**Background**

Our warehouse keeps small goods on free-standing shelves, and pickers walk to them. We need a lifting AGV: a low battery vehicle that drives under a shelf, picks it up and brings it to the picker. We will build 300 a year.

**Goals**

- Carry 500 kg of shelf and goods, with the centre of mass up to 1,000 mm high and 50 mm off the middle. At times 200 kg may press on one corner alone.
- Raise the shelf at least 30 mm within 5 s.
- Turn the shelf endlessly, independently of the vehicle, with a quarter turn in 4 s.
- Travel at 1.4 m/s. From full speed, stop within 2.5 m of detecting an obstacle and keep the shelf in place.
- Run 8 hours on a charge, and charge without help.
- Allow the battery to be changed without removing covers.
- Cost no more than €9,000 in parts and assembly.

**Constraints**

- Shelves are 1.2 m square, with 1,100 mm clear between the legs and the underside 325 mm above the floor. The vehicle must spin on the spot beneath them.
- The underside has four sockets, 82 mm across and 12 mm deep, on a rectangle 460 mm across by 240 mm along, with a code label at its centre.
- Navigation is by coded floor labels, read on the same vertical axis as the shelf's label.
- Floors have joints with steps of 3 mm, and 5 mm dips.
- The charger's arm presses down with up to 100 N on each of two contacts. They are 52 mm apart, 437 mm behind the vehicle's middle and 275 mm above the floor. It supplies 44 to 59 V at up to 30 A.
- Vehicle mass is at most 200 kg, for our service hoist.
- The site is dry, indoor and fenced, and its gates stop the fleet. The vehicle must still detect a person lying down (200 mm high, ISO 3691-4).
- An emergency stop to IEC 60204-1 must be within reach at each end and withstand a 200 N blow.

---

**Fifteen millimetres under the shelf**

The shelf fixes the envelope. Its legs leave a radius of 550 for spinning, so I draw the body's corners on a circle of 503. The bumpers make that 505, which leaves 45. The body is 978 long and 792 wide.

Height is tighter. The base plate starts 25 above the floor, the lift's platform lies at 218 to 238, the turning bearing fills the next 52, and a 10 mm disc ends at 300. Rubber pads reach 304 and the locating cones 310, so 15 remains under the shelf.

A stroke of 60 brings the pads to 364 and lifts the shelf 39.

For mass I first allowed 150 kg, but adding up the parts gives about 172, so I size loads with 172: 672 kg laden, or 6.6 kN. That also settles the disc and platform. Steel would add about 21 and 11 kg and break the 200 kg limit, so both are 6061 aluminium.

**Keeping the drive wheels down**

Six wheels fixed to one frame would leave a drive wheel hanging over a dip. Sprung drive wheels lose too. Their springs can't press harder than the empty vehicle weighs, 1.7 kN, which at a friction of 0.6 gives at most 1.0 kN of pull. A joint with a 3 mm step under the two front casters already takes about that: 2.2 kN on them x 0.46, from the 65 mm wheel's geometry.

So each drive wheel shares a rocker with a front caster, and wheel pressure grows with the load. The pin lies about half way between them, 165 ahead of the axle. The tyres carry about 35% of the weight, 2.3 kN, and grip with 1.4 kN. Each rocker swings 2.9 degrees, or 8 mm at the wheel.

The rear casters sit on a cross beam with one central pivot. Left free, it would let the frame roll. With 200 kg on a rear corner, keeping the far rocker's pin loaded takes 1,962 N x 0.23 m, less the near pin's 1,190 N x 0.278 m: about 120 N m. Two die springs, each compressed 7 mm at 272 N/mm and 100 from the pivot, hold the beam level up to 190 N m. Beyond that it gives. Setting off at 1 m/s2 goes beyond: it takes 191/0.5 = 380 N off the pins, so the beam needs 1,962 x 0.23 - 810 x 0.278, or about 230 N m. A stop in reverse at 1 needs as much, and more still if the brakes act alone.

Each wheel has a 750 W servo behind a 20:1 right-angle reducer: 2.39 x 20 x 0.92 = 44 N m rated, 130 peak, and 1.57 m/s. Accelerating at 1 m/s2 needs 34 N m a wheel, and the joint about 50 for a moment.

Braking is limited by tipping about the rocker pins. With the shelf's centre 1,000 high and 50 forward, the frame pitches at 1.7 m/s2. An emergency ramp of 1.6 would leave only 0.1, so the drivers keep both the normal and the emergency ramp at 1.

If power fails, the spring brakes act alone, and as hard on a light load as on a full one. Brakes that stop a full robot at 1.6 would stop a half-loaded one at 1.6 x 672/422 = 2.5 m/s2, and it pitches at 2.1. So I order the wheel motors with brakes of 1.55 N m: 2 x 1.55 x 20/(0.92 x 0.1) = 674 N, or 1 m/s2 laden and 1.6 half-loaded. A centred load comes closest at 150 kg, even 50 forward: it stops at 674/322 = 2.1 and pitches at (150 x 9.81 x 0.115 + 210)/(150 x 0.905 + 10) = 2.6. The 210 N m and 10 kg m are the vehicle's own share.

**Lifting round a camera**

Both labels lie on the central axis, so two cameras stand there back to back and the lift goes round them. One hollow screw would need a thread of about 110 mm. Its friction alone, at 0.1, takes some 30 N m, and an off-centre shelf would hang on that narrow thread.

Four Tr24x5 screws on a 182 radius need about 12 N m together. A 152-tooth sun gear round a hollow pedestal turns all four, so one motor lifts and the corners can't drift apart. That also serves the cost.

A 400 W servo and a 14:1 reducer give 16 N m. At 35% efficiency this lifts 2 x pi x 16 x 0.35/0.005 = 7 kN, against 5.3 kN of shelf, disc and platform. The speed is 17.8 mm/s. Below 50% efficiency the screws hold by themselves.

The nuts float 0.75 all round so that four screws and two guides don't fight. The two 20 mm guide posts therefore take the turning torque: 370 N m over 425 mm is 870 N each. With their columns and end caps they also form both hard stops, 1.5 beyond the stroke.

**Turning the shelf**

A four-point slewing bearing with outside teeth carries the disc. A 1.2 m square shelf of 500 kg has 120 kg m2, so a quarter turn in 3 s takes 84 N m. A second 400 W servo through 240:1 gives 230 N m and 75 degrees a second. Nothing electric rides on the disc, so it turns endlessly without a slip ring.

The shelf bears on four NBR pads while four acetal cones locate it.

**Building 300 a year**

At this number I avoid castings and large injection moulds. The frame is laser-cut S235: an 8 mm base plate with 35 mm ribs and a bent rim. Welding distorts it, so the lift's bed is faced 1 mm deep afterwards, and the bearing seats are cut in the same set-up to hold the gears' centres. Rockers and beam are 20 mm plate.

The outer shell is nearly a metre long. An injection tool that size would burden each vehicle, so shell and fascias are vacuum-formed from 3 mm ABS, with 1.5 degrees of draft on the shell. Only small parts, such as the lenses, panels and hatch, are moulded. Brackets are bent sheet. The lift and turn gears are hobbed: 42CrMo4 pinions and screw gears, and a C45 sun.

Motors, reducers, lead screws, bearings, casters, battery and most of the electronics are bought; the light, power and motion boards are our own.

**Leads, assembly and service**

Most of the electronics stand on four trays over the casters, under a two-piece deck. The harness is tied on both sides of each wheel bay. Leads to the wheel motors and the turning motor flex between two clamps, so no plug bends.

The frame comes first, then fascias, suspension, screw stations, sun gear and cameras, lift drive and guides. The platform goes on next, with each nut levelled by a chosen shim. Turntable, trays, deck, shell and disc follow.

The 51.2 V, 30 Ah battery goes in last, from below. Four screws hold its tray under the base plate, and its plug finds a floating socket. With those screws out, nearly 15 kg would drop, so two steel catches still hold the tray, one in front and one behind. Each turns aside once its own screw is loosened half a turn. They are 4 thick and hang 16 above the floor. A battery lifted out from above would mean taking off covers.

**Verdicts**

- Payload and off-centre load: missed with 200 kg on one front corner alone, which pitches the frame in any stop harder than 0.4 m/s2; the rest is to be tested. It is also missed with 200 kg on one rear corner, which rolls the frame when it sets off at 1 m/s2: the beam needs about 230 N m and holds 190. More spring preload or a gentler ramp is to be worked out. For other loads the lift's force and the roll and pitch limits hold by calculation, pitch by 0.7 m/s2 in a full robot's emergency stop at 1. The whole load path needs a load test.
- Lift: met, 39 mm in 3.4 s against 30 in 5.
- Turning: met, endless, a quarter turn in 3 s of the 4 allowed.
- Speed: met, 1.57 m/s for the 1.4 asked.
- Stopping: met on paper, 1.85 m of the 2.5, including response and allowance. The ramps of 1 need a friction of 0.26 going forward and about 0.35 in reverse, where 1.6 would need 0.4 and about 0.6; grip and the brakes' torque are to be tested.
- Shelf staying in place: to be tested. By calculation it can shift about 3.4 mm before a cone's flank holds it.
- 8 hours: to be tested. The battery allows 1,536/8 = 192 W on average; what the site's trips draw is still to be worked out.
- Charging: contacts at the given places; docking to be tested. With 100 N on each contact, the 5 mm steel header sees 100 x 119/158 = 75 MPa of its 235. The 30 A charging fuse has no reserve over the charger's 30 A, so a larger one must be chosen to suit the 6 mm2 leads.
- Battery change: met, but the robot must stand on trestles, and a lift table must hold up the tray before the catches are turned aside. It needs a block on top that fits the 138 between them, since they hang lower than the tray.
- Cost: not costed; parts and assembly must be priced against the €9,000 before release. One lift motor, formed covers and cut plate serve it; safety-rated scanners and the radio stop will add to it.
- Fit and spinning under the shelf: met, 15 above and 45 around.
- Sockets and labels: met in place and size; reading the labels is to be tested.
- Joints and dips: met, 8 mm of wheel travel for dips of 5 and steps of 3; pull over joints to be tested.
- Mass: about 172 kg, to be weighed.
- Person lying down: missed. The beam is at 196, only 4 under the limit. A 5 mm dip under the rear casters, 0.5 m behind the pins, just before a 3 mm step up, lifts it (5 + 3) x (1.85 + 0.28)/0.5 = 34 mm at 1.85 m from the scanner, which stands 0.28 m ahead of the pins, so it can miss. The scanners must sit lower; the height is to be worked out and tested.
- Emergency stop: reach missed under a moving shelf; blow met, with one button at each end on a steel post that sees 67 MPa under 200 N, or twice that if it lands suddenly, against a yield of 235. Reach is to be tested, since the buttons sit only 126 above the floor and, under a shelf, almost 200 inside its edge; so is the stop circuit. Under a moving shelf that isn't within reach, so pickers also need a radio emergency stop. Its receiver, the place for it and which robots one handset stops are to be worked out. With a shelf up and at speed the robot brakes before torque goes off (category 1).

Some weak spots remain. The scanners aren't safety-rated and miss a fork or low pallet, so the fence matters. Anyone shut in relies on them, so safety-rated ones must replace them, at a size and price to be worked out. The smallest are about 80 deep, and only 82 lies between the battery and the body's front, so their fit there and beside the control panels must be checked. With 200 kg on one front corner only, 1,000 high, the load bears on a pad 0.23 ahead of the middle, and the robot pitches at (200 x 9.81 x (0.165 - 0.23) + 210)/(200 x 0.905 + 10) = 0.4 m/s2. The drivers' ramp of 1 is already harder than that. If power fails at speed, the brakes act alone and stop it at 674/372 = 1.8. So such a load can nod the nose onto the floor in any stop. Going forward with that corner turned to the rear, the robot pitches only at (200 x 9.81 x 0.395 + 210)/191 = 5.2, but how it learns which corner is loaded is to be worked out, as are the springs or ramps that keep the beam level there.

Not yet in the model that follows, and all holding up its release:

- lower, safety-rated scanners
- the radio stop
- a larger charging fuse
- a way to tell a load on one corner and carry it level at the rear

design.py (build123d, millimetres) builds the pieces and their assembly, and ends with product, the parts list, where each made piece names the folder of its shop programs. Its other words: bodies: what moves as one, the first standing still; joins: how the copies of a body hold; joints: a tree, each at 0 in the pose drawn; stops: copies that meet at the end of a range; couples: gears, screws, belts and cables; followers: pushed along until they touch; rolls: how it runs on the floor; springs: their two ends; cables: drawn only; order: each copy with the way it comes from, and how far; show: about six seconds of the product at work; along: threaded on before the wire is fixed; carries: the load of its use; yearly: how many are made in a year; spec: the ratings, loads, sizes and flows of such a product; drives: what moves each axis; tools: tool points with their payload. Part 1 of 5:

FILE: design.py
"""Warehouse lifting AGV: two driven wheels on rockers, a four-screw lift and a turntable for 500 kg. The front is -y, the left side +x."""
import functools
from collections import namedtuple
from math import acos, atan2, cos, degrees, hypot, pi, radians, sin, sqrt, tan

from build123d import *


SIDES = (1, -1)  # left, right
QUARTERS = ((1, -1), (-1, -1), (1, 1), (-1, 1))  # front left, front right, rear left, rear right
CLEAR = {3: 3.4, 4: 4.5, 5: 5.5, 6: 6.6, 8: 9}  # clearance holes
PITCH = {3: 0.5, 4: 0.7, 5: 0.8, 6: 1, 8: 1.25}
SINK = 2.24  # a countersunk head, in thread diameters
LEAD_IN, LASER_PLAY = 0.5, 0.4  # chamfer; a side, between a spigot and a laser-cut hole
EDGE_BREAK = 0.5  # on the cut edges of large plates
ON_FLOOR = (Align.CENTER, Align.CENTER, Align.MIN)


def ring_of(radius, count, start=0, about=(0, 0)):
    turns = [radians(start + 360 * k / count) for k in range(count)]
    return [(about[0] + radius * cos(a), about[1] + radius * sin(a)) for a in turns]


def corners(x, y, about=(0, 0)):
    return [(about[0] + sx * x, about[1] + sy * y) for sx, sy in QUARTERS]


# Shell
HALF_W, HALF_L, SPIN_R, SIDE_BLEND, END_BLEND = 394, 487, 503, 170, 200
SHELL_FOOT, WALL, SHELL_DRAFT, CREASE_R = 74, 3, 1.5, 7
CROWN, CROWN_BLEND = [(0, 297), (352, 297), (434, 291), (520, 252)], 70  # radius, height
BROW, BROW_BLENDS = [(303, 70), (343, 222), (400, 242), (500, 242)], (45, 120)  # length, height
OPENING_R = 376
PORT, PORT_Y, PORT_R, HATCH_GAP, NAIL_SLOT = (100, 62), 439, 5, 0.7, (40, 2.5)
BOSS_R, BOSS_ANGLE, BOSS_BORE, BOSS_FLANGE_D = 471, 25, 13, 30
BOSS_SLEEVE, SLEEVE_FLANGE = 8, (11.5, 1)
BOSSES = corners(BOSS_R * sin(radians(BOSS_ANGLE)), BOSS_R * cos(radians(BOSS_ANGLE)))
PLUG_R, PLUG_ANGLE, PLUG_D, PLUG_SLOT = 452, 45, 32, (18, 2, 0.8)
PLUGS = corners(PLUG_R * sin(radians(PLUG_ANGLE)), PLUG_R * cos(radians(PLUG_ANGLE)))[:2]
MOULD_WALL, MOULD_DRAFT, GLUE_GAP = 2.2, 1.5, 0.3
MOULD_FILLET = MOULD_WALL / 2  # in the panels' inside corners
PLUG_SPIGOT, PLUG_DRAFT = PLUG_D, 1  # the spigot's cone at the header's height

# Fascias, lamps and panels
FASCIA_INSET, FASCIA_Z, FASCIA_END = 11, (30, 250), 270  # the brow passes 3.4 clear of the fascia's top edge
SLOT, SLOT_BLEND = [(490, 178), (436, 188), (455, 258)], 5  # ledge and back wall: length, height
CORNER_ANGLE = 54
EYE, EYE_BLENDS = [(-72, 208), (-42, 228), (20, 232), (84, 230), (52, 194), (-36, 197)], (5, 50, 100, 3, 12, 60)  # along the corner, height
LENS_RIM, PANEL_RIM = 5, 8
PANEL, PANEL_Z, PANEL_R = (152, 64), 130, 10
CONTROL_FLOOR, NUMBER_FLOOR = SPIN_R - FASCIA_INSET - 27, SPIN_R - FASCIA_INSET - 12  # from the disc's axis
STOP_AT, STOP_D = (41, 126), 22
STOP_POST, STOP_POCKET = (46, 6), (38, 3)  # the pocket leaves a grip of 5.2, within the 1 to 6 of a 22 mm operator
STOP_NOTCH, STOP_BLOCK = (3.2, 24.1), (40, 30, 34)  # IEC 60947-5-1 key notch: width, across hole and notch; the contact block
BUTTONS_AT, BUTTON_D = [(-35, 118), (0, 118)], 19
LAMPS_AT, LAMP_D = [(-35, 138), (0, 138)], 8
BUZZER_AT, BUZZER_D = (-153, -453), 16
LIGHT_BOARD, LIGHT_BOARD_AT, LIGHT_HOLES, BOARD_T = (100, 44), (5, 204, SPIN_R - FASCIA_INSET - 25), [(-30, -17), (30, -17)], 1.6
BUMPER_Z, BUMPER_PROUD, BUMPER_END = (28, 66), 2, 245
SKIRT_SECTION = [(0, 28), (10, 28), (12, 30), (12, 71), (11, 72), (9.5, 72), (9.5, 80), (7, 84), (0, 84)]  # its upper lip backs the shell's edge
BUMPER_SCREW_Z, BUMPER_SCREW_X, BUMPER_SCREW_ANGLES = 52, 70, (51, 67)
BUMPER_BUSH = 5  # depth of the tapped bushes, which end behind the edge's travel

# Frame
FLOOR_GAP, BASE_T, RIM, RIB = 25, 8, (3, 40), (6, 35)
BASE_Z = FLOOR_GAP + BASE_T
RIM_INSET = FASCIA_INSET + WALL
RIB_X, RIB_Y, CROSS_RIB_L, RIB_END = 172, 235, 2 * (HALF_W - RIM_INSET - 9), (245, 260, 22)  # the cross ribs step down under the rockers: from, to, height
BED, BED_R, BED_CUT = ((328, 360), (266, 454)), 25, 1  # the lift's bed is faced and bored in one set-up after welding
BED_Z = BASE_Z - BED_CUT
CAMERA_HOLE, CASTER_HOLE, STATION_HOLE, WHEEL_SLOT, WHEEL_PULL = 100, 130, 28, (82, 180), 12  # the slot lets a wheel be drawn off its spigot
DRIVE_WINDOW, DRIVE_WINDOW_AT = (66, 270), (226, 72)

# Wheels and suspension
WHEEL_D, WHEEL_W, TYRE_T, TRACK = 200, 60, 15, 650
AXLE_Z = WHEEL_D / 2
WHEEL_WEB, WHEEL_SPIGOT, WHEEL_SPIGOT_L, WHEEL_BOLTS = (17, 32), 32, 6, ring_of(26, 6)
# Each pin lies about half way between its drive wheel and the trailing front caster, so the tyres carry 35% of the laden weight, and 39% in a braked stop.
# The drives' ramps of 1 m/s2, normal and emergency, then need a friction of 0.26.
# A full shelf whose centre of mass is 1000 high would pitch the frame onto its rear buffers at 2.2 m/s2, or at 1.7 with that centre 50 ahead of the axis.
ROCKER_X, ROCKER_T, PIVOT_Y, PIVOT_Z, SWING = 278, 20, -165, 95, 2.9
FRONT_CASTER, REAR_CASTER = (192, -342), (200, 312)
CASTERS = [(s * x, y) for x, y in (FRONT_CASTER, REAR_CASTER) for s in SIDES]
CASTER_H, CASTER_D, CASTER_W, CASTER_TRAIL, CASTER_PLATE = 84, 65, 40, 22, (84, 8)  # low enough to swing under the control panels' switches
CASTER_BOLTS, PAD_T = corners(32, 32), 10
BUFFER, ROCKER_BUFFERS = (25, 30), (90, -100)  # arms from the pivots
# Two die springs, each preloaded to 1900 N under its own screw, hold the beam level up to 190 N m, so that a shelf loaded to one corner can't roll the frame. Over a sill it gives.
SPRING_ARM, SPRING, SPRING_FREE, SPRING_CAP, SPRING_SLEEVE = 100, (32, 16, 44), 51, (44, 6), (15, 50)  # ISO 10243: outside, bore, fitted length
SPRING_SPOTS = [(s * SPRING_ARM, REAR_CASTER[1]) for s in SIDES]
SPRING_TOP, SPRING_NOTCH = BASE_Z + SPRING_SLEEVE[1], 28
WASHER_T = {4: 1, 5: 1.2, 6: 1.6, 8: 2}
PAD_TOP, BELLY_Z = CASTER_H + PAD_T, BASE_Z + BUFFER[1]


def belly(arm, pivot=0, stop_z=BELLY_Z):
    """A point on the underside of a rocker or the beam: it rises from under the pivot, and so lands flat on its stop."""
    return pivot + arm, PIVOT_Z - (PIVOT_Z - stop_z) / cos(radians(SWING)) + abs(arm) * tan(radians(SWING))


ROCKER_TOE, ROCKER_TOP, ROCKER_SLOT = -119, 130, ((-96, 101), (56, 32))  # the slot: middle, size
ROCKER_OUTLINE = [(56, 48), (56, 168), (-56, 168), (-110, ROCKER_TOP), (PIVOT_Y + ROCKER_TOE, ROCKER_TOP), *(belly(arm, PIVOT_Y) for arm in (ROCKER_TOE, 0, 107)), (-48, 48)]
# The front caster's pad reaches back to the rocker's inner face at 45 degrees, and a rib stands on it, between the caster's screws
PAD_REACH, PAD_HALF, TOE_RIB, TOE_RIB_START = ROCKER_X - ROCKER_T / 2 - FRONT_CASTER[0], CASTER_PLATE[0] / 2, (12, 30), (-24, 8)
ROCKER_PAD_OUTLINE = [(-PAD_HALF, -PAD_HALF), (PAD_HALF, -PAD_HALF), (PAD_HALF, 20), (PAD_REACH, 72), (PAD_REACH, PAD_REACH + 52), (PAD_HALF - 52, PAD_HALF), (-PAD_HALF, PAD_HALF)]
TOE_RIB_L = (PAD_REACH - TOE_RIB_START[0]) * sqrt(2)
NOTCH_ROOF = [belly(SPRING_ARM + s * SPRING_NOTCH / 2, 0, SPRING_TOP + WASHER_T[8] + 8) for s in (-1, 1)]  # it lands on the head of the spring's screw
BEAM_HALF = [belly(62), (74, SPRING_TOP), (NOTCH_ROOF[0][0], SPRING_TOP), *NOTCH_ROOF, (NOTCH_ROOF[1][0], SPRING_TOP), (130, SPRING_TOP), (152, PAD_TOP), (226, PAD_TOP), (226, 108), (120, 132)]
CAP_TRAVEL = (SPRING_ARM + SPRING_CAP[0] / 2) * tan(radians(SWING))
REDUCER_BOX, REDUCER_PILOT, REDUCER_BOLT, REDUCER_NECK, WHEEL_RATIO = (100, 90), 80, 38, 80, 20
REDUCER_BOLTS = corners(REDUCER_BOLT, REDUCER_BOLT, (0, AXLE_Z))
GUARD_T, GUARD_SCREWS, GUARD_Z, GUARD_W, GUARD_HALF, GUARD_FLAP = 1.5, [(-28, 156), (28, 156)], (147, 207), 70, 50, 50
PIN_D, PIN_PLAY, BUSH_D, BUSH_L, BUSH_FLANGE = 20, 0.1, 28, 9.5, (42, 4)
SEAT_W, SEAT_FOOT, SEAT_L, SEAT_H, SEAT_GAP, SEAT_FLOOR = 56, (92, 12), 48, 82, 29, 20
SEAT_BOLTS = corners(37, 13)
WHEEL_LEADS, MOTOR_LEADS = ((8, "orange"), (5, "green")), ((7, "orange"), (5, "green"))  # power and brake, encoder
CLAMP, CLAMP_HOLES, CLAMP_BOLTS, CLAMP_SLOT = (16, 58, 12), ring_of(9, 2, -90), ring_of(23, 2, -90), 30
LEAD_ARM, LEAD_ARM_BOLTS = (41, 60, 4), [(48, AXLE_Z + s * 20) for s in SIDES]  # on the rocker's outer face: its front edge, height, thickness

# Servo motors: flange, pilot, bolt circle, screw, shaft, shaft length, case, brake
BIG_SERVO, SMALL_SERVO, ENCODER_L, SERVO_FLANGE_T = (80, 70, 90, 6, 19, 35, 82, 36), (60, 50, 70, 5, 14, 30, 70, 29), 22, 8
# Right-angle planetary reducers: body, pilot, bolt circle, shaft, its shoulder's height, pinion's width, motor's axis behind the face, motor's face from the axis
Planetary = namedtuple("Planetary", "body pilot circle shaft shoulder width axis neck")
LIFT_PLANET, TURN_PLANET = Planetary(60, 50, 70, 14, 14, 20, 94, 55), Planetary(90, 68, 80, 22, 6, 30, 100, 72)
LIFT_RATIO, TURN_RATIO, TURN_SKEW = 14, 40, 35  # the turn motor lies askew, between the camera mast and a lead screw
LIFT_BOLTS, TURN_BOLTS = ring_of(LIFT_PLANET.circle / 2, 4, 45), ring_of(TURN_PLANET.circle / 2, 4, 45)
LIFT_END_WASHER, TURN_END_WASHER = (5, 25, 2), (8, 30, 3)  # screw, diameter, thickness

# Lift
STROKE, OVERRUN, SCREW_D, SCREW_LEAD, SCREW_TOP, JOURNAL = 60, 1.5, 24, 5, 284, 15
MODULE, SUN_TEETH, GEAR_TEETH, GEAR_W, GEAR_Z = 2, 152, 30, 20, 58
STATION_R = MODULE * (SUN_TEETH + GEAR_TEETH) / 2
STATIONS = ring_of(STATION_R, 4, 45)
KEY, KEY_L, KEY_SEAT, KEYWAY = 5, 16, 3, 2.3  # DIN 6885 for shafts of 12 to 17
BIG_KEY, TURN_KEY_L = (6, 3.5, 2.8), 28  # DIN 6885 for shafts of 17 to 22
SERVO_KEYS = {SMALL_SERVO: (KEY, KEY_SEAT, KEYWAY), BIG_SERVO: BIG_KEY}
SCREW_BEARING, SUN_BEARING = (15, 35, 15.9), (120, 150, 16)  # 3202, 61824
BEARING_SINK, CAP_D, CAP_H, CAP_BORE, CAP_EAR, CAP_BOLTS = 2, 48, 20, 30, 14, ring_of(38, 2, 90)  # the caps' screws stand clear of the gears
BEARING_Z = BED_Z - BEARING_SINK
NUT_D, NUT_FLANGE, NUT_L, NUT_BOLTS = 32, (62, 12), 45, ring_of(25, 4)
# Each nut floats 0.75 all round on four shoulder screws. A quarter turn moves it 1.25; a shim, chosen from 0.5 to 1.8 in tenths, levels it with the others.
NUT_SEAT, NUT_RECESS, FLOAT_HOLE, SHIM_T, NUT_SHOULDER = NUT_D + 2, 66, 7.5, 1.2, (6, 20)
PEDESTAL_BORE, PEDESTAL_FLANGE, PEDESTAL_BOLTS, MAST_BOLTS = 92, (164, 8), ring_of(72, 4), ring_of(54, 4, 45)
SUN_SPOKES, SUN_SPOKE_W, SUN_WINDOW = 6, 22, (92, 138)
SUN_BOLTS, SUN_LIP_D, SUN_RING, MAST_RING_T = ring_of(82, SUN_SPOKES), 143, (178, 2), 4
BRIDGE, BRIDGE_Y, BRIDGE_T, BRIDGE_BOLTS, BRIDGE_DOWELS = (104, 76), (-31, 36), 8, corners(45, 19), ring_of(45, 2)
BRIDGE_TOP = GEAR_Z + GEAR_W + LIFT_PLANET.shoulder
PLATFORM_Z, PLATFORM_T, PLATFORM_CORNERS, PLATFORM_R, PLATFORM_BORE = 218, 20, ((164, 148), (106, 236)), 30, 110
PLATFORM_WINDOW, PLATFORM_WINDOW_X, MOTOR_POCKET, RECESS = (40, 130), 126, (TURN_PLANET.body + 2, 12), 2
PLATFORM_TOP, RECESS_Z = PLATFORM_Z + PLATFORM_T, PLATFORM_Z + RECESS
GUIDES, POST_D, POST_SEAT, BUSHING, BUSHING_FLANGE = [(84, -195), (-84, 195)], 20, 40, (32, 80), (54, 8)  # plain bushings with the mounting sizes of LMF20L
BUSHING_LINER = (24, 25)  # one of bronze at each end
COLUMN_D, COLUMN_FLANGE, COLUMN_SPIGOT, GUIDE_BOLTS, STOP_CAP, STOP_HOLE = 32, (56, 8), (20, 5), ring_of(21.5, 4, 45), (30, 5), 33
POST_SCREW_SEAT, POST_RELIEF = (14, 15), (12, 3)  # an M8 screw from below holds each post down against the upper stop
COLUMN_TOP, POST_TOP = RECESS_Z - BUSHING[1] - OVERRUN, RECESS_Z + STROKE + OVERRUN  # the hard stops
SWITCH, SWITCH_PITCH, SWITCH_SEAT, SWITCH_GAP, SWITCH_AT, FLAG_L, BRACKET_T = (28, 16, 10), 20, 7, 2.5, (-101, -195), 80, 3
# A switch trips with the flag's edge 3 above its middle. Each is set in slots to trip 1 before the stroke's end.
SWITCH_TRIP, SWITCH_SLOT, SWITCH_PLATE = 3, 10, (30, 10)
SWITCH_Z = [PLATFORM_Z - FLAG_L + lift - SWITCH_TRIP for lift in (1, STROKE - 1)]
FLAG_X = SWITCH_AT[0] + BRACKET_T + SWITCH[2] + SWITCH_GAP
FLAG_BOLTS = [(FLAG_X + 18, SWITCH_AT[1] + s * 8) for s in SIDES]
SWITCH_BOLTS = [(SWITCH_AT[0] - 17, SWITCH_AT[1] + s * 10) for s in SIDES]

# Turntable
DISC_D, DISC_T, DISC_TOP, DISC_BORE, DISC_BOLTS = 744, 10, 300, 192, ring_of(122, 8)
DISC_Z = DISC_TOP - DISC_T
EYE_HOLES, JACK_HOLES = corners(44, 286), [*ring_of(122, 2, 67.5), *ring_of(122, 2, 112.5)]  # tapped, to lift the disc and to press it off
# The shelf's floor has four sockets of 82 x 12 deep: the cones hold it against sliding, and it bears on the pads.
CONES, CONE = corners(230, 120), (80, 46, 10)
GRIP_T, GRIP_CHORD, GRIP_HALF, GRIP_BOLTS = 4, 289, 150, [(350, -34), (350, 34)]
COLLAR_BORE, COLLAR_FLANGE, COLLAR_CHAMFER, COLLAR_HOLES = 184, (206, 4), 1.5, (4, 4)  # holes: diameter, count
SLEW_BORE, SLEW_RACE, SLEW_BODY, SLEW_STEP, SLEW_BOLTS, SLEW_DOWELS = 140, 199, 266, 6, ring_of(84, 8, 22.5), ring_of(84, 2)
SLEW_SLOT, SLEW_DOWEL_DEPTH = 8, 10
SLEW_MODULE, SLEW_TEETH, PINION_TEETH, SLEW_TEETH_Z = 2.5, 132, 22, (247, 265)
BACKLASH = {MODULE: 0.2, SLEW_MODULE: 0.1}  # off each gear's teeth
PINION_R = SLEW_MODULE * (SLEW_TEETH + PINION_TEETH) / 2
TURN_FACE = PLATFORM_Z + MOTOR_POCKET[1]
ZERO_FLAG_R, ZERO_DOG, ZERO_Z, ZERO_BOLTS, ZERO_LEAD = 150, (15, 16), 276, [(-10, 188), (10, 188)], (42, 212)
ZERO_Y = ZERO_FLAG_R + ZERO_DOG[0] / 2 + SWITCH_GAP + SWITCH[2]
COVER_T, HOOD, HOOD_BOLTS, WINDOW_D, WINDOW_BOLTS = 3, (76, 40), ring_of(52, 2, 0, (0, -PINION_R)), 138, ring_of(62, 3, 90)

# Trays and electrics
TRAY_SPACER, HEADER_SPACER, DECK_SPACER, MAST_SPACER, BOARD_SPACER = 140, 75, 100, 80, 8
TRAY_T, HEADER_T, DECK_T = 4, 5, 1.5
DECK_D, DECK_SIZE, DECK_SEAM, DECK_GAP, DECK_FOOT = 880, (764, 816), 1, 9, (16, 25)  # the gap is to the platform; the ring gear passes 5.5 clear
SEAL_R, SEAL, SEAL_END = OPENING_R + 3, (6, 16), 12  # a soft foam strip round the slot at the disc's rim; it ends so many degrees short of each side, where the deck drains
TRAY_Z = BASE_Z + TRAY_SPACER
TRAY_TOP = TRAY_Z + TRAY_T
HEADER_TOP, DECK_Z = TRAY_TOP + HEADER_SPACER + HEADER_T, TRAY_TOP + DECK_SPACER
TRAY_OUTLINE = [(130, 192), (184, 192), (184, 90), (284, 90), (284, 112), (360, 112), (360, 262), (250, 368), (172, 412), (130, 412)]
TRAY_RADII = [20] + [8] * (len(TRAY_OUTLINE) - 1)  # the first corner passes the platform
DECK_POSTS, HEADER_POST, EDGE_POST = [(144, 208), (320, 126)], (145, 400), (345, 258)
TRAY_POSTS = [*DECK_POSTS, HEADER_POST, EDGE_POST]
TIE_BAR_AT, TIE_BAR_H, TIE_BAR_BOLTS, TIE_HOLES = (234, 92), 78, [(15, -36), (15, 36)], [(-13, 18 * k) for k in range(-2, 3)]
WHEEL_CLAMP_AT, TURN_CLAMP_AT, PLATFORM_CLAMP_AT, CLAMP_SPACER = (350, 128), (175, 105), (155, 3), 55  # two on a rear tray, one under the platform
CLAMP_EARS = [((22, 64), (349, 128)), ((26, 64), (179, 105))]  # size, middle
HEADER_HALF = [(218, 388), (218, 440), (90, 444), (58, 464)]
PORT_BOLTS, CONTACTS, CONTACT, CONTACT_BLOCK = [(0, 422), (0, 452)], [(-26, 437), (26, 437)], (32, 10), (92, 46, 8)
CONTACT_SHANK, CONTACT_BOLTS, CONTACT_WINDOW, LUG, SPRING_WASHER = (12, 20), ring_of(11, 2, 90), 38, (12, 1, 24, 6), (14, 1.5)  # lug: ring, thickness, reach, barrel
SOCKET_X, KEY_SWITCH_AT = 14, (-26, 422)  # on the header, which is turned to the front
MAGNETS, MAGNET = corners(43, 20, (0, PORT_Y - 1)), (6, 3)
RESISTOR, RESISTOR_Y, RESISTOR_BOLTS = (185, 40, 20), 384, ring_of(100, 2)
# The battery stands on a tray that four screws hold under the base plate. With the robot on trestles it comes out downward, and its plug leaves the socket by itself.
BATTERY, BATTERY_Y, BATTERY_PLAY, BATTERY_BOLTS = (220, 160, 205), -325, 3, corners(90, 60)
BATTERY_TRAY_T, BATTERY_TRAY_BOLTS = 5, corners(124, 74)
BATTERY_TRAY_HALF = [(135, -86), (135, -62), (118, -50), (118, 50), (135, 62), (135, 86)]
BATTERY_CATCH, CATCH_ARM = (44, 20, 4), 103  # length, width, thickness; from the battery's middle to the catch's screw
BATTERY_PLUG, BATTERY_PLUG_AT, BATTERY_SOCKET, BATTERY_SOCKET_PITCH, HEADER_TONGUE = (48, 20, 14), (60, -384), (76, 30, 19), 62, (92, 40)
SCAN_Z, SCAN_PLANE = 196, 88  # the beam's height: under the 200 of a person lying down (ISO 3691-4), 10 over the fascia's ledge; and above the scanner's foot
SCANNER_Y, SCANNER_Z, SCANNER, SCANNER_WINDOW, SCANNER_BOLTS, SCANNER_FEET = 446, SCAN_Z - SCAN_PLANE, (50, 50, 46, 62), 52, corners(16, 9), [(-38, 416), (38, 416)]
CAMERA, CAMERA_EARS, MAST_PLATE = (50, 36, 14), 33, (124, 4)
MAST_Z = GEAR_Z + SUN_BEARING[2] + MAST_RING_T + MAST_SPACER
BOARD, BOARD_AT, BOARD_HOLES, BOARD_R = (80, 120), (202, 285), corners(35, 55), 3
POWER_BOARD, POWER_BOARD_AT, POWER_BOARD_HOLES = (100, 140), (192, 295), corners(45, 65) + ring_of(45, 2)
# The middles of the boards' sockets
POWER_SOCKETS = {"bus": (-34, 52), "feed": (-34, 12), "plus": (-34, -12), "minus": (-34, -52), "charger": (30, -14), "charger minus": (30, -60),
                 "precharge": (-16, -62), "port": (-3, -59), "sense": (15, -64), "converter": (39, -40),
                 **{name: (28, y) for name, y in (("left wheel", 53), ("right wheel", 39), ("turn", 26), ("lift", 13))}}
# The M5 terminals stand at the board's edges, and those of different potential 40 apart: two angled lugs can't meet, however they are turned
MAIN_TERMINALS, CHARGER_TERMINALS = {"plus": 180, "minus": 180, "feed": 180, "bus": 180}, {"charger": 0, "charger minus": 270}  # the way each lug points
TERMINAL, TERMINAL_WASHER, MAIN_LUG, CHARGER_LUG = (11, 7), (11, 1.2), (12, 2, 13, 8.5, 20), (10, 2, 11, 6, 16)  # lugs: palm, thickness, reach, barrel, height
TERMINAL_PINS, TERMINAL_PIN, TERMINAL_TAP = [(4.44 * i, 4.44 * k) for i in (-1, 0, 1) for k in (-1, 0, 1)], (1.5, 2.8, 1.85), 6  # pin: diameter, length, its hole
FUSE_X, FUSE_PEG = 3, 2.4  # each fuse holder stands on a peg, most of them in line with their sockets or terminals
FUSES_Y = {**{name: POWER_SOCKETS[name][1] for name in ("left wheel", "right wheel", "turn", "lift", "charger")}, "converter": -32, "port": -46}
MOTION_SOCKETS = {"supply": (32, -36), "port": (33, -10), "battery": (33, 2), "relay": (32, 19), "switches": (33, 38), "drivers": (0, 53),
                  "computer": (-33, 38), "speaker": (-33, 22), "rear panel": (-33, 6), "front panel": (-33, -16), "buzzers": (-33, -36), "lights": (0, -53)}
LIGHT_SOCKET = (0, 16.5)
UNIT_FOOT = 3
# A unit on a tray: width, length, height, screw pitch along its length
DRIVER, CONTACTOR, WIFI, CONVERTER, RELAY, COMPUTER = (64, 116, 34, 128), (42, 42, 36, 54), (42, 42, 24, 54), (54, 92, 30, 104), (45, 112, 38, 124), (68, 92, 38, 104)
DRIVERS_AT, REAR_UNIT_AT = [(278, 238, 0), (192, 295, 0)], (218, 142, 90)  # x, y, turn
CONVERTER_AT, RELAY_AT, CONTACTOR_AT, COMPUTER_AT, SPEAKER_AT = (248, 146, 90), (272, 200, 90), (288, 262, 90), (284, 244, 0), (235, 148)
SPEAKER_BOLTS, SPEAKER_HOLE = corners(22, 22, SPEAKER_AT), 44


def unit_bolts(unit, at):
    return ring_of(unit[3] / 2, 2, 90 + at[2], at[:2])


def clamp_bolts(*spots):
    return [(cx + x, cy + y) for cx, cy in spots for x, y in CLAMP_BOLTS]


BOARD_BOLTS = [(BOARD_AT[0] + x, BOARD_AT[1] + y) for x, y in BOARD_HOLES]
POWER_BOARD_BOLTS = [(POWER_BOARD_AT[0] + x, POWER_BOARD_AT[1] + y) for x, y in POWER_BOARD_HOLES]
TIE_BAR_SPOTS = [(TIE_BAR_AT[0] + y, TIE_BAR_AT[1] + x) for x, y in TIE_BAR_BOLTS]
DRIVER_TRAY_UNITS = TIE_BAR_SPOTS + [p for at in DRIVERS_AT for p in unit_bolts(DRIVER, at)] + unit_bolts(CONTACTOR, REAR_UNIT_AT)
DRIVER_TRAY_TAPS = {4: DRIVER_TRAY_UNITS + clamp_bolts(WHEEL_CLAMP_AT, TURN_CLAMP_AT)}
POWER_TRAY_TAPS = {3: POWER_BOARD_BOLTS, 4: TIE_BAR_SPOTS + unit_bolts(CONVERTER, CONVERTER_AT) + unit_bolts(RELAY, RELAY_AT) + unit_bolts(CONTACTOR, CONTACTOR_AT)}
CONTROL_TRAY_TAPS = {3: BOARD_BOLTS, 4: TIE_BAR_SPOTS + unit_bolts(COMPUTER, COMPUTER_AT) + SPEAKER_BOLTS}
SEAT_SPOTS = [(s * ROCKER_X + x, PIVOT_Y + y) for s in SIDES for x, y in SEAT_BOLTS] + [(y, REAR_CASTER[1] + x) for x, y in SEAT_BOLTS]
BUFFER_SPOTS = [(s * ROCKER_X, PIVOT_Y + arm) for s in SIDES for arm in ROCKER_BUFFERS]
TRAY_SPOTS = [(sx * x, sy * y) for sx, sy in QUARTERS for x, y in TRAY_POSTS]
FOOT_SPOTS, DECK_SPOTS = [spot for post in DECK_POSTS for spot in corners(*post)], corners(*EDGE_POST) + corners(*HEADER_POST)
BRIDGE_SPOTS, DOWEL_SPOTS = [(x, STATION_R + y) for x, y in BRIDGE_BOLTS], [(x, STATION_R + y) for x, y in BRIDGE_DOWELS]
BATTERY_TRAY_SPOTS = [(x, BATTERY_Y + y) for x, y in BATTERY_TRAY_BOLTS]
CATCH_SPOTS = [(0, BATTERY_Y + s * CATCH_ARM) for s in SIDES]
BATTERY_SOCKET_SPOTS = ring_of(BATTERY_SOCKET_PITCH / 2, 2, 0, BATTERY_PLUG_AT)
GUIDE_SPOTS = [(gx + x, gy + y) for gx, gy in GUIDES for x, y in GUIDE_BOLTS]
SCANNER_SPOTS = [(x, e * y) for e in (-1, 1) for x, y in SCANNER_FEET]
CAP_TURNS = [degrees(atan2(y, x)) for x, y in STATIONS]
CAP_SPOTS = [spot for station, turn in zip(STATIONS, CAP_TURNS) for spot in ring_of(CAP_BOLTS[0][1], 2, turn + 90, station)]
RESISTOR_SPOTS = [(x, RESISTOR_Y + y) for x, y in RESISTOR_BOLTS]
SOCKET_BOLTS = [(SOCKET_X + x, y) for x, y in PORT_BOLTS]
CONTACT_SPOTS = [(cx + x, cy + y) for cx, cy in CONTACTS for x, y in CONTACT_BOLTS]
NUT_SPOTS = [(sx + x, sy + y) for sx, sy in STATIONS for x, y in NUT_BOLTS]
TURN_SPOTS = [(x, y - PINION_R) for x, y in TURN_BOLTS]
GRIP_SPOTS = [ring_of(hypot(x, y), 4, 45 + degrees(atan2(y, x)))[k] for k in range(4) for x, y in GRIP_BOLTS]
BASE_TAPS = {4: RESISTOR_SPOTS, 5: SCANNER_SPOTS + BATTERY_TRAY_SPOTS + CATCH_SPOTS, 8: SEAT_SPOTS + SPRING_SPOTS}
STUD_TAPS = {6: BUFFER_SPOTS + TRAY_SPOTS}  # the studs end flush with the base plate's underside
BED_TAPS = {5: GUIDE_SPOTS + SWITCH_BOLTS + CAP_SPOTS, 6: PEDESTAL_BOLTS + BRIDGE_SPOTS}
DOWEL_PRESS, DOWEL_SLIP = 5.98, 6.02
PLATFORM_TAPS = {4: FLAG_BOLTS + HOOD_BOLTS + WINDOW_BOLTS + clamp_bolts(PLATFORM_CLAMP_AT), 5: GUIDE_SPOTS + ZERO_BOLTS, 8: SLEW_BOLTS}
PLATFORM_HOLES = {FLOAT_HOLE: NUT_SPOTS, CLEAR[6]: [*TURN_SPOTS, ZERO_LEAD]}
DISC_TAPS, DISC_OPEN_TAPS = {5: GRIP_SPOTS, 8: CONES}, {6: EYE_HOLES + JACK_HOLES}
HEADER_TAPS, PORT_HEADER_TAPS = {4: SOCKET_BOLTS, 6: BOSSES[2:]}, {4: PORT_BOLTS, 6: BOSSES[2:]}
CONTACT_BLOCK_HOLES = {CLEAR[3]: CONTACT_SPOTS, CLEAR[4]: PORT_BOLTS, CONTACT_SHANK[0] + 0.2: CONTACTS}
MAST_TAPS = {4: ring_of(CAMERA_EARS, 4)}
CORNER = Plane(origin=(0, 0, 0), x_dir=(sin(radians(CORNER_ANGLE)), -cos(radians(CORNER_ANGLE)), 0), z_dir=(-cos(radians(CORNER_ANGLE)), -sin(radians(CORNER_ANGLE)), 0))
OTHER_CORNER = Plane(origin=(0, 0, 0), x_dir=(CORNER.x_dir.X, -CORNER.x_dir.Y, 0), z_dir=(-CORNER.z_dir.X, CORNER.z_dir.Y, 0))
# Where the bumper screws meet the rim's inner face, and the way out
RIM_IN = RIM_INSET + RIM[0]
BUMPER_SCREWS = [(Vector(s * BUMPER_SCREW_X, RIM_IN - HALF_L, BUMPER_SCREW_Z), Vector(0, -1, 0)) for s in SIDES]
BUMPER_SCREWS += [(way * (SPIN_R - RIM_IN) + Vector(0, 0, BUMPER_SCREW_Z), way) for a in BUMPER_SCREW_ANGLES for s in SIDES for way in [Vector(s * cos(radians(a)), -sin(radians(a)), 0)]]
BUMPER_HOLES = [*BUMPER_SCREWS, (Vector(0, RIM_IN - HALF_L, BUMPER_SCREW_Z), Vector(0, -1, 0))]  # the last for its lead
LEDGE_SLOPE = (SLOT[1][1] - SLOT[0][1]) / (SLOT[0][0] - SLOT[1][0])
BUZZER_SEAT = Plane(origin=(*BUZZER_AT, SLOT[0][1] + (SLOT[0][0] + BUZZER_AT[1]) * LEDGE_SLOPE), z_dir=(0, -LEDGE_SLOPE, 1))


# ---------------------------------------------------------------- sketches and features that pieces share
def rounded(points, radii):
    """A polygon with a radius at each corner; 0 leaves it sharp."""
    radii = radii if isinstance(radii, (list, tuple)) else [radii] * len(points)
    area = sum(a[0] * b[1] - b[0] * a[1] for a, b in zip(points, [*points[1:], points[0]]))
    with BuildSketch() as s:
        Polygon(*(points if area > 0 else points[::-1]), align=None)
        for (x, y), r in zip(points, radii):
            if r:
                fillet(s.vertices().sort_by_distance((x, y, 0))[0], r)
    return s.sketch


def both_halves(half):
    return [*half, *[(-x, y) for x, y in half[::-1]]]


def broken(profile, size=LEAD_IN):
    """A turned section (radius, height), listed anticlockwise, with a chamfer on each square outside edge."""
    out = []
    for a, b, c in zip([profile[-1], *profile], profile, [*profile[1:], profile[0]]):
        u, v = (Vector(b) - Vector(a)).normalized(), (Vector(c) - Vector(b)).normalized()
        square = u.cross(v).Z > 0.99 and b[0] > 0
        out += [(b[0] - size * u.X, b[1] - size * u.Y), (b[0] + size * v.X, b[1] + size * v.Y)] if square else [b]
    return out


def upright(profile):
    """A section (radius, height) ready to revolve about z."""
    return Plane.XZ * rounded(profile, 0)


def tube_section(bore, outer, z0, z1):
    return [(bore / 2, z0), (outer / 2, z0), (outer / 2, z1), (bore / 2, z1)]


def holes(d, points, z, depth=None):
    """Holes down from height z, or up from it if depth is negative; through all without a depth."""
    with Locations(*[Location((x, y, z), (180 if depth and depth < 0 else 0, 0, 0)) for x, y in points]):
        if depth:
            Cylinder(d / 2, abs(depth), align=(Align.CENTER, Align.CENTER, Align.MAX), mode=Mode.SUBTRACT)
        else:
            Hole(d / 2)


def hole_table(table, z=0):
    for d, points in table.items():
        holes(d, points, z)


def blind_taps(d, points, z, depth):
    """Tapped holes with three pitches of drilled hole beyond the thread."""
    holes(d, points, z, depth)
    holes(d - PITCH[d], points, z, depth + 3 * PITCH[d] * (1 if depth > 0 else -1))


def countersinks(d, points, z, turn=0):
    with Locations(*[Location((x, y, z), (turn, 0, 0)) for x, y in points]):
        CounterSinkHole(CLEAR[d] / 2, SINK * d / 2, counter_sink_angle=90)


def gear_outline(module, teeth):
    """Involute teeth of 20 degrees, one of them on +x."""
    pitch_r = module * teeth / 2
    base_r, root_r, tip_r = pitch_r * cos(radians(20)), pitch_r - 1.25 * module, pitch_r + module
    involute = lambda r: tan(acos(min(base_r / r, 1))) - acos(min(base_r / r, 1))
    half = lambda r: (pi * module / 2 - BACKLASH[module]) / (2 * pitch_r) + involute(pitch_r) - involute(r)
    at = lambda r, a: (r * cos(a), r * sin(a))
    low = max(base_r, root_r)
    flank, step, edges = (low, (low + tip_r) / 2, tip_r), 2 * pi / teeth, []
    for a in (k * step for k in range(teeth)):
        edges += [Edge.make_three_point_arc(*(at(r, a + way * half(r)) for r in flank)) for way in SIDES]
        edges += [Edge.make_line(at(root_r, a + way * half(low)), at(low, a + way * half(low))) for way in SIDES if low > root_r]
        edges.append(Edge.make_three_point_arc(at(tip_r, a - half(tip_r)), at(tip_r, a), at(tip_r, a + half(tip_r))))
        edges.append(Edge.make_three_point_arc(at(root_r, a + half(low)), at(root_r, a + step / 2), at(root_r, a + step - half(low))))
    return Face(Wire(edges))


def bent_strip(path, t):
    """The section of a strip bent along its middle line, with an inside radius of one thickness."""
    turns = [(Vector(b) - Vector(a)).normalized() for a, b in zip(path, path[1:])]
    normals = [Vector(-u.Y, u.X) for u in turns]
    mitres = [normals[0], *((m + n) / (1 + m.dot(n)) for m, n in zip(normals, normals[1:])), normals[-1]]
    lefts = [u.cross(v).Z > 0 for u, v in zip(turns, turns[1:])]
    edge = lambda way: [tuple(Vector(p) + m * (way * t / 2))[:2] for p, m in zip(path, mitres)]
    radii = lambda way: [0, *(t if left == (way > 0) else 2 * t for left in lefts), 0]
    return rounded(edge(-1) + edge(1)[::-1], radii(-1) + radii(1)[::-1])


def plan(inset=0):
    """The body from above: flat sides and ends, corners on the spin circle."""
    with BuildSketch() as s:
        Circle(SPIN_R - inset)
        Rectangle(2 * (HALF_W - inset), 2 * (HALF_L - inset), mode=Mode.INTERSECT)
        fillet([v for v in s.vertices() if abs(abs(v.X) - HALF_W + inset) < 0.01], SIDE_BLEND - inset)
        fillet([v for v in s.vertices() if abs(abs(v.Y) - HALF_L + inset) < 0.01], END_BLEND - inset)
    return s.sketch


# ---------------------------------------------------------------- shell
@functools.cache
def crown(inset=0):
    """All that lies under the top surface, or under a parallel one."""
    normals = [Vector(b[1] - a[1], a[0] - b[0]).normalized() for a, b in zip(CROWN, CROWN[1:])]
    mitres = [normals[0], *((m + n) / (1 + m.dot(n)) for m, n in zip(normals, normals[1:])), normals[-1]]
    line = [tuple(Vector(p) + m * inset)[:2] for p, m in zip(CROWN, mitres)]
    with BuildPart() as p:
        revolve(Plane.XZ * rounded([*line, (line[-1][0], 0), (0, 0)], [0, 0, CROWN_BLEND - inset, 0, 0, 0]), Axis.Z)
    return p.part.rotate(Axis.Z, 90)


@functools.cache
def dome(inset=0, foot=SHELL_FOOT):
    """The shell's outside, or with an inset its inside."""
    with BuildPart() as p:
        extrude(Pos(0, 0, foot) * plan(inset + (foot - SHELL_FOOT) * tan(radians(SHELL_DRAFT))), DISC_TOP + 20 - foot, taper=SHELL_DRAFT)
        add(crown(inset), mode=Mode.INTERSECT)
        walls = [f for f in p.faces() if f.bounding_box().min.Z < foot + 0.01 and f.bounding_box().size.Z > 1]
        fillet([e for f in walls for e in f.edges() if e.bounding_box().min.Z > BROW[-1][1]], CREASE_R - inset)
    return p.part


def brow_outline():
    return rounded([*BROW, (BROW[-1][0], BROW[0][1])], [0, *BROW_BLENDS, 0, 0])


def make_shell():
    with BuildPart() as p:
        add(dome())
        add(dome(WALL, SHELL_FOOT - 14), mode=Mode.SUBTRACT)
        for turn in (0, 180):
            extrude(Rot(0, 0, turn) * (Plane.YZ * brow_outline()), HALF_W + 10, both=True, mode=Mode.SUBTRACT)
        with BuildSketch(Plane.XY.offset(HEADER_TOP)):
            Circle(OPENING_R)
            with Locations((0, -PORT_Y), (0, PORT_Y)):  # service hatch in front, charging port behind
                RectangleRounded(*PORT, PORT_R)
            with Locations(*BOSSES):
                Circle(BOSS_BORE / 2)
            with Locations(*PLUGS):
                Circle(PLUG_D / 2)
        extrude(amount=DISC_TOP - HEADER_TOP, mode=Mode.SUBTRACT)
    return p.part


def skin(outline, outer, inner, radius, draft=0):
    """The part of an outline's prism that lies between two parallels of the top surface, at that radius on +y."""
    with BuildPart() as p:
        extrude(outline, DISC_TOP - HEADER_TOP + 10, taper=draft)
        add(Pos(0, -radius, -HEADER_TOP) * crown(outer).rotate(Axis.Z, 90), mode=Mode.INTERSECT)
        add(Pos(0, -radius, -HEADER_TOP) * crown(inner).rotate(Axis.Z, 90), mode=Mode.SUBTRACT)
    return p.part


def under_crown(inset, radius):
    return Pos(0, -radius, -HEADER_TOP) * crown(inset).rotate(Axis.Z, 90)


def disc_of(d):
    with BuildSketch() as s:
        Circle(d / 2)
    return s.sketch


def box_of(size, radius, grow=0, at=(0, 0)):
    with BuildSketch() as s:
        with Locations(at):
            RectangleRounded(size[0] + 2 * grow, size[1] + 2 * grow, radius + grow)
    return s.sketch


def make_shell_boss():
    """A cup glued under each screw hole of the shell"""
    flange = skin(disc_of(BOSS_FLANGE_D), WALL, WALL + MOULD_WALL, BOSS_R)
    with BuildPart() as p:
        extrude(disc_of(BOSS_BORE + 2 * MOULD_WALL - 1), 30, taper=-MOULD_DRAFT)
        add(under_crown(WALL + 1, BOSS_R), mode=Mode.INTERSECT)
        add(flange)
        extrude(Pos(0, 0, WALL) * disc_of(BOSS_BORE - 1), 30, taper=-MOULD_DRAFT, mode=Mode.SUBTRACT)
        holes(BOSS_SLEEVE + 0.2, [(0, 0)], 0)
    return p.part


def make_boss_sleeve():
    """Takes the screw's clamping force off the plastic"""
    with BuildPart() as p:
        revolve(upright(tube_section(6.2, BOSS_SLEEVE, 0, WALL)), Axis.Z)
        revolve(upright(tube_section(6.2, SLEEVE_FLANGE[0], WALL, WALL + SLEEVE_FLANGE[1])), Axis.Z)
    return p.part


def make_shell_plug():
    """A flush cap in each front corner of the top."""
    with BuildPart() as p:
        add(skin(disc_of(PLUG_D + 2 * LENS_RIM), WALL, WALL + MOULD_WALL, PLUG_R))
        add(skin(disc_of(PLUG_SPIGOT), 0.4, WALL + 1, PLUG_R, PLUG_DRAFT))
        add(skin(disc_of(PLUG_SPIGOT - 2 * MOULD_WALL), 0.4 + MOULD_WALL, 10, PLUG_R, PLUG_DRAFT), mode=Mode.SUBTRACT)
        add(skin(box_of(PLUG_SLOT, 0.8), 0, 0.4 + PLUG_SLOT[2], PLUG_R), mode=Mode.SUBTRACT)
    return p.part


def make_hatch():
    """Stands on a magnet at each corner; a fingernail in the slot of its outer edge lifts it out."""
    legs = [(x, y - PORT_Y) for x, y in MAGNETS]
    with BuildPart() as p:
        for x, y in legs:
            extrude(Pos(x, y) * disc_of(MAGNET[0] + 3), 45, taper=-MOULD_DRAFT / 2)
            extrude(Pos(x, y) * disc_of(MAGNET[0] - 1), 45, taper=MOULD_DRAFT / 2, mode=Mode.SUBTRACT)
        add(under_crown(1, PORT_Y), mode=Mode.INTERSECT)
        add(skin(box_of(PORT, PORT_R, -HATCH_GAP), 0, MOULD_WALL, PORT_Y))
        holes(MAGNET[0] + 0.1, legs, 0, -MAGNET[1])
        extrude(box_of((NAIL_SLOT[0], 2 * NAIL_SLOT[1]), 2, 0, (0, PORT[1] / 2 - HATCH_GAP)), 45, mode=Mode.SUBTRACT)
    return p.part


# ---------------------------------------------------------------- fascias
@functools.cache
def drum(inset):
    with BuildPart() as p:
        extrude(plan(inset), DISC_TOP)
    return p.part


@functools.cache
def fascia_inside():
    """The room behind the front fascia, with the scanner slot's ledge and back wall."""
    normals = [Vector(a[1] - b[1], b[0] - a[0]).normalized() for a, b in zip(SLOT, SLOT[1:])]
    mitres = [normals[0], (normals[0] + normals[1]) / (1 + normals[0].dot(normals[1])), normals[1]]
    line = [tuple(Vector(p) + m * WALL)[:2] for p, m in zip(SLOT, mitres)]
    notch = rounded([*line, (line[0][0], line[2][1])], [0, SLOT_BLEND + WALL, 0, 0])
    with BuildPart() as p:
        extrude(Pos(0, 0, FASCIA_Z[0] - 5) * plan(RIM_INSET), FASCIA_Z[1] - FASCIA_Z[0] + 10)
        split(bisect_by=Plane.XZ.offset(FASCIA_END - 12))
        extrude(Rot(0, 0, 180) * (Plane.YZ * notch), HALF_W, both=True, mode=Mode.SUBTRACT)
        slot = [f for f in p.faces() if f.bounding_box().min.Z > SLOT[0][1] - 2 * WALL and f.bounding_box().size.Z > 1]
        fillet([e for f in slot for e in f.edges() if sum(e in g.edges() for g in slot) == 1 and e.center().Z < FASCIA_Z[1]], WALL)
    return p.part


def eye(grow=0):
    with BuildSketch() as s:
        add(rounded(EYE, EYE_BLENDS))
        if grow:
            offset(amount=grow)
    return s.sketch


def panel_outline(grow=0):
    return box_of(PANEL, PANEL_R, grow, (0, PANEL_Z))


def scanner_window(grow=0):
    with BuildSketch() as s:
        with Locations((0, SCANNER_WINDOW / 2 - SCANNER_Y)):
            SlotCenterToCenter(SCANNER_WINDOW, SCANNER_WINDOW + 2 * grow, rotation=90)
    return s.sketch


def make_fascia():
    with BuildPart() as p:
        add(fascia_inside())
        offset(amount=WALL)
        with Locations((0, -FASCIA_END, FASCIA_Z[0])):
            Box(2 * HALF_W, HALF_L, FASCIA_Z[1] - FASCIA_Z[0], align=(Align.CENTER, Align.MAX, Align.MIN), mode=Mode.INTERSECT)
        add(fascia_inside(), mode=Mode.SUBTRACT)
        for window in (eye(GLUE_GAP), panel_outline(GLUE_GAP)):
            extrude(CORNER.offset(CONTROL_FLOOR) * window, 40, mode=Mode.SUBTRACT)
            extrude(OTHER_CORNER.offset(CONTROL_FLOOR) * window.mirror(Plane.YZ), 40, dir=OTHER_CORNER.z_dir, mode=Mode.SUBTRACT)
        extrude(Pos(0, 0, SLOT[0][1] - 10) * scanner_window(), 100, mode=Mode.SUBTRACT)
        extrude(BUZZER_SEAT * disc_of(BUZZER_D), 5, both=True, mode=Mode.SUBTRACT)
        for at, way in BUMPER_HOLES:
            extrude(Plane(at, z_dir=way) * disc_of(CLEAR[6]), 10, mode=Mode.SUBTRACT)
    return p.part


def behind(inset):
    """All that lies behind a parallel of the corner's wall, seen from the corner."""
    return CORNER.location.inverse() * drum(inset)


def corner_skin(outline, outer, inner):
    with BuildPart() as p:
        extrude(Pos(0, 0, CONTROL_FLOOR - 10) * outline, 50)
        add(behind(outer), mode=Mode.INTERSECT)
        add(behind(inner), mode=Mode.SUBTRACT)
    return p.part


LIGHT_BOSSES = [(LIGHT_BOARD_AT[0] + x, LIGHT_BOARD_AT[1] + y) for x, y in LIGHT_HOLES]


@functools.cache
def make_right_lens():
    with BuildSketch() as rim:
        add(eye(LENS_RIM))
        with Locations(*[(x, y + 3) for x, y in LIGHT_BOSSES]):
            RectangleRounded(14, 18, 5)
    with BuildPart() as p:
        for x, y in LIGHT_BOSSES:
            extrude(Pos(x, y, LIGHT_BOARD_AT[2]) * disc_of(6), 30, taper=-MOULD_DRAFT / 2)
            extrude(Pos(x, y, LIGHT_BOARD_AT[2]) * disc_of(2.5), 30, taper=MOULD_DRAFT / 2.5, mode=Mode.SUBTRACT)
        add(behind(RIM_INSET + 1), mode=Mode.INTERSECT)
        add(corner_skin(rim.sketch, RIM_INSET, RIM_INSET + MOULD_WALL))
        add(corner_skin(eye(), FASCIA_INSET + 0.3, RIM_INSET + 1))
        add(corner_skin(eye(-MOULD_WALL), FASCIA_INSET + 0.3 + MOULD_WALL, RIM_INSET + 5), mode=Mode.SUBTRACT)
    return p.part


def make_left_lens():
    with BuildPart() as p:
        add(make_right_lens().mirror(Plane.YZ))
    return p.part

def recessed_panel(floor):
    """A tub with a rim that is glued behind the fascia. Its wall is rounded into the floor and the rim."""
    with BuildPart(mode=Mode.PRIVATE) as recess:
        extrude(Pos(0, 0, floor) * panel_outline(-0.8 - MOULD_WALL), 35, taper=-MOULD_DRAFT)
        fillet(recess.faces().sort_by(Axis.Z)[0].edges(), MOULD_FILLET)
    with BuildPart() as p:
        extrude(Pos(0, 0, floor - MOULD_WALL) * panel_outline(-0.8), 35, taper=-MOULD_DRAFT)
        fillet(p.faces().sort_by(Axis.Z)[0].edges(), MOULD_FILLET + MOULD_WALL)
        add(behind(RIM_INSET + 1), mode=Mode.INTERSECT)
        add(corner_skin(panel_outline(PANEL_RIM), RIM_INSET, RIM_INSET + MOULD_WALL))
        fillet(p.edges(Select.NEW), MOULD_FILLET)
        add(corner_skin(panel_outline(), FASCIA_INSET + 0.3, RIM_INSET + 1))
        add(recess.part, mode=Mode.SUBTRACT)
    return p.part


def stop_notch(play=0):
    """The slot for the stop button's key, from the middle of its hole upward."""
    width, reach = STOP_NOTCH[0] + play, STOP_NOTCH[1] - (STOP_D + 0.3) / 2 + play
    return slot_of((STOP_AT[0], STOP_AT[1] + reach / 2), (reach, width), 90)


def make_control_panel():
    with BuildPart() as p:
        add(recessed_panel(CONTROL_FLOOR))
        hole_table({STOP_D + 0.3: [STOP_AT], BUTTON_D + 0.3: BUTTONS_AT, LAMP_D + 0.1: LAMPS_AT}, CONTROL_FLOOR)
        extrude(Pos(0, 0, CONTROL_FLOOR) * stop_notch(), -MOULD_WALL, mode=Mode.SUBTRACT)
    return p.part


def make_number_panel():
    with BuildPart() as p:
        add(recessed_panel(NUMBER_FLOOR).mirror(Plane.YZ))
    return p.part


def make_bumper():
    """A pressure-sensitive edge on a steel strip with tapped bushes."""
    with BuildPart() as p:
        extrude(Pos(0, 0, BUMPER_Z[0]) * plan(-BUMPER_PROUD), BUMPER_Z[1] - BUMPER_Z[0])
        fillet(p.faces().sort_by(Axis.Z)[-1].edges(), 5)
        fillet(p.faces().sort_by(Axis.Z)[0].edges(), 8)
        add(drum(FASCIA_INSET), mode=Mode.SUBTRACT)
        split(bisect_by=Plane.XZ.offset(BUMPER_END))
        for at, way in BUMPER_SCREWS:
            extrude(Plane(at, z_dir=way) * disc_of(5), RIM[0] + WALL + BUMPER_BUSH, mode=Mode.SUBTRACT)
    return p.part


def make_side_skirt():
    with BuildPart() as p:
        extrude(upright(SKIRT_SECTION), BUMPER_END - 2, both=True)
    return p.part


# ---------------------------------------------------------------- frame
def base_outline():
    with BuildSketch() as outline:
        add(plan(RIM_INSET))
        Circle(CAMERA_HOLE / 2, mode=Mode.SUBTRACT)
        with Locations(*CASTERS):
            Circle(CASTER_HOLE / 2, mode=Mode.SUBTRACT)
        with Locations(*STATIONS):
            Circle(STATION_HOLE / 2, mode=Mode.SUBTRACT)
        with Locations(*[(s * (TRACK + WHEEL_PULL) / 2, 0) for s in SIDES]):
            RectangleRounded(*WHEEL_SLOT, 8, mode=Mode.SUBTRACT)
        with Locations(*[(s * DRIVE_WINDOW_AT[0], DRIVE_WINDOW_AT[1]) for s in SIDES]):  # air for the wheel motors
            RectangleRounded(*DRIVE_WINDOW, 15, mode=Mode.SUBTRACT)
        with Locations((0, BATTERY_Y)):
            RectangleRounded(*(side + 2 * BATTERY_PLAY for side in BATTERY[:2]), 8, mode=Mode.SUBTRACT)
    return outline.sketch


def make_base_plate():
    with BuildPart() as p:
        extrude(base_outline(), BASE_T)
        for size in BED:
            extrude(Pos(0, 0, BASE_T) * box_of(size, BED_R), -BED_CUT, mode=Mode.SUBTRACT)
        holes(SCREW_BEARING[1], STATIONS, BASE_T, BED_CUT + BEARING_SINK)
        hole_table({COLUMN_SPIGOT[0]: GUIDES, DOWEL_PRESS: DOWEL_SPOTS})
        hole_table(BASE_TAPS)
        hole_table(BED_TAPS)
        chamfer(p.faces().sort_by(Axis.Z)[0].edges(), EDGE_BREAK)  # a hand meets the underside when the battery is changed
        hole_table(STUD_TAPS)
    return p.part


def make_cross_rib():
    (start, end, low), half = RIB_END, CROSS_RIB_L / 2
    radii = [0, 4, 10, 10]
    with BuildPart() as p:
        extrude(rounded(both_halves([(half, 0), (half, low), (end, low), (start, RIB[1])]), radii + radii[::-1]), RIB[0])
    return p.part


def make_long_rib():
    half = RIB_Y - RIB[0] / 2
    with BuildPart() as p:
        extrude(rounded(both_halves([(half, 0), (half, RIB[1])]), [0, 4, 4, 0]), RIB[0])
    return p.part


def make_stop_post():
    """The stop button is clamped through it, so that a blow of the palm goes into the frame and not the fascia."""
    (x, z), r = STOP_AT, STOP_POST[0] / 2
    with BuildPart() as p:
        extrude(rounded([(x - r, BASE_Z), (x + r, BASE_Z), (x + r, z + r), (x - r, z + r)], [0, 0, 12, 12]), STOP_POST[1])
        holes(STOP_D + 1, [STOP_AT], 0)
        holes(STOP_POCKET[0], [STOP_AT], 0, -STOP_POCKET[1])
        extrude(stop_notch(0.8), STOP_POST[1], mode=Mode.SUBTRACT)
    return p.part


def make_rim():
    with BuildPart() as p:
        with BuildSketch(Plane.XY.offset(BASE_Z)):
            add(plan(RIM_INSET))
            add(plan(RIM_IN), mode=Mode.SUBTRACT)
        extrude(amount=RIM[1])
        split(bisect_by=Plane.XZ)
        for at, way in BUMPER_HOLES:
            extrude(Plane(at, z_dir=way) * disc_of(CLEAR[5]), 5, both=True, mode=Mode.SUBTRACT)
    return p.part
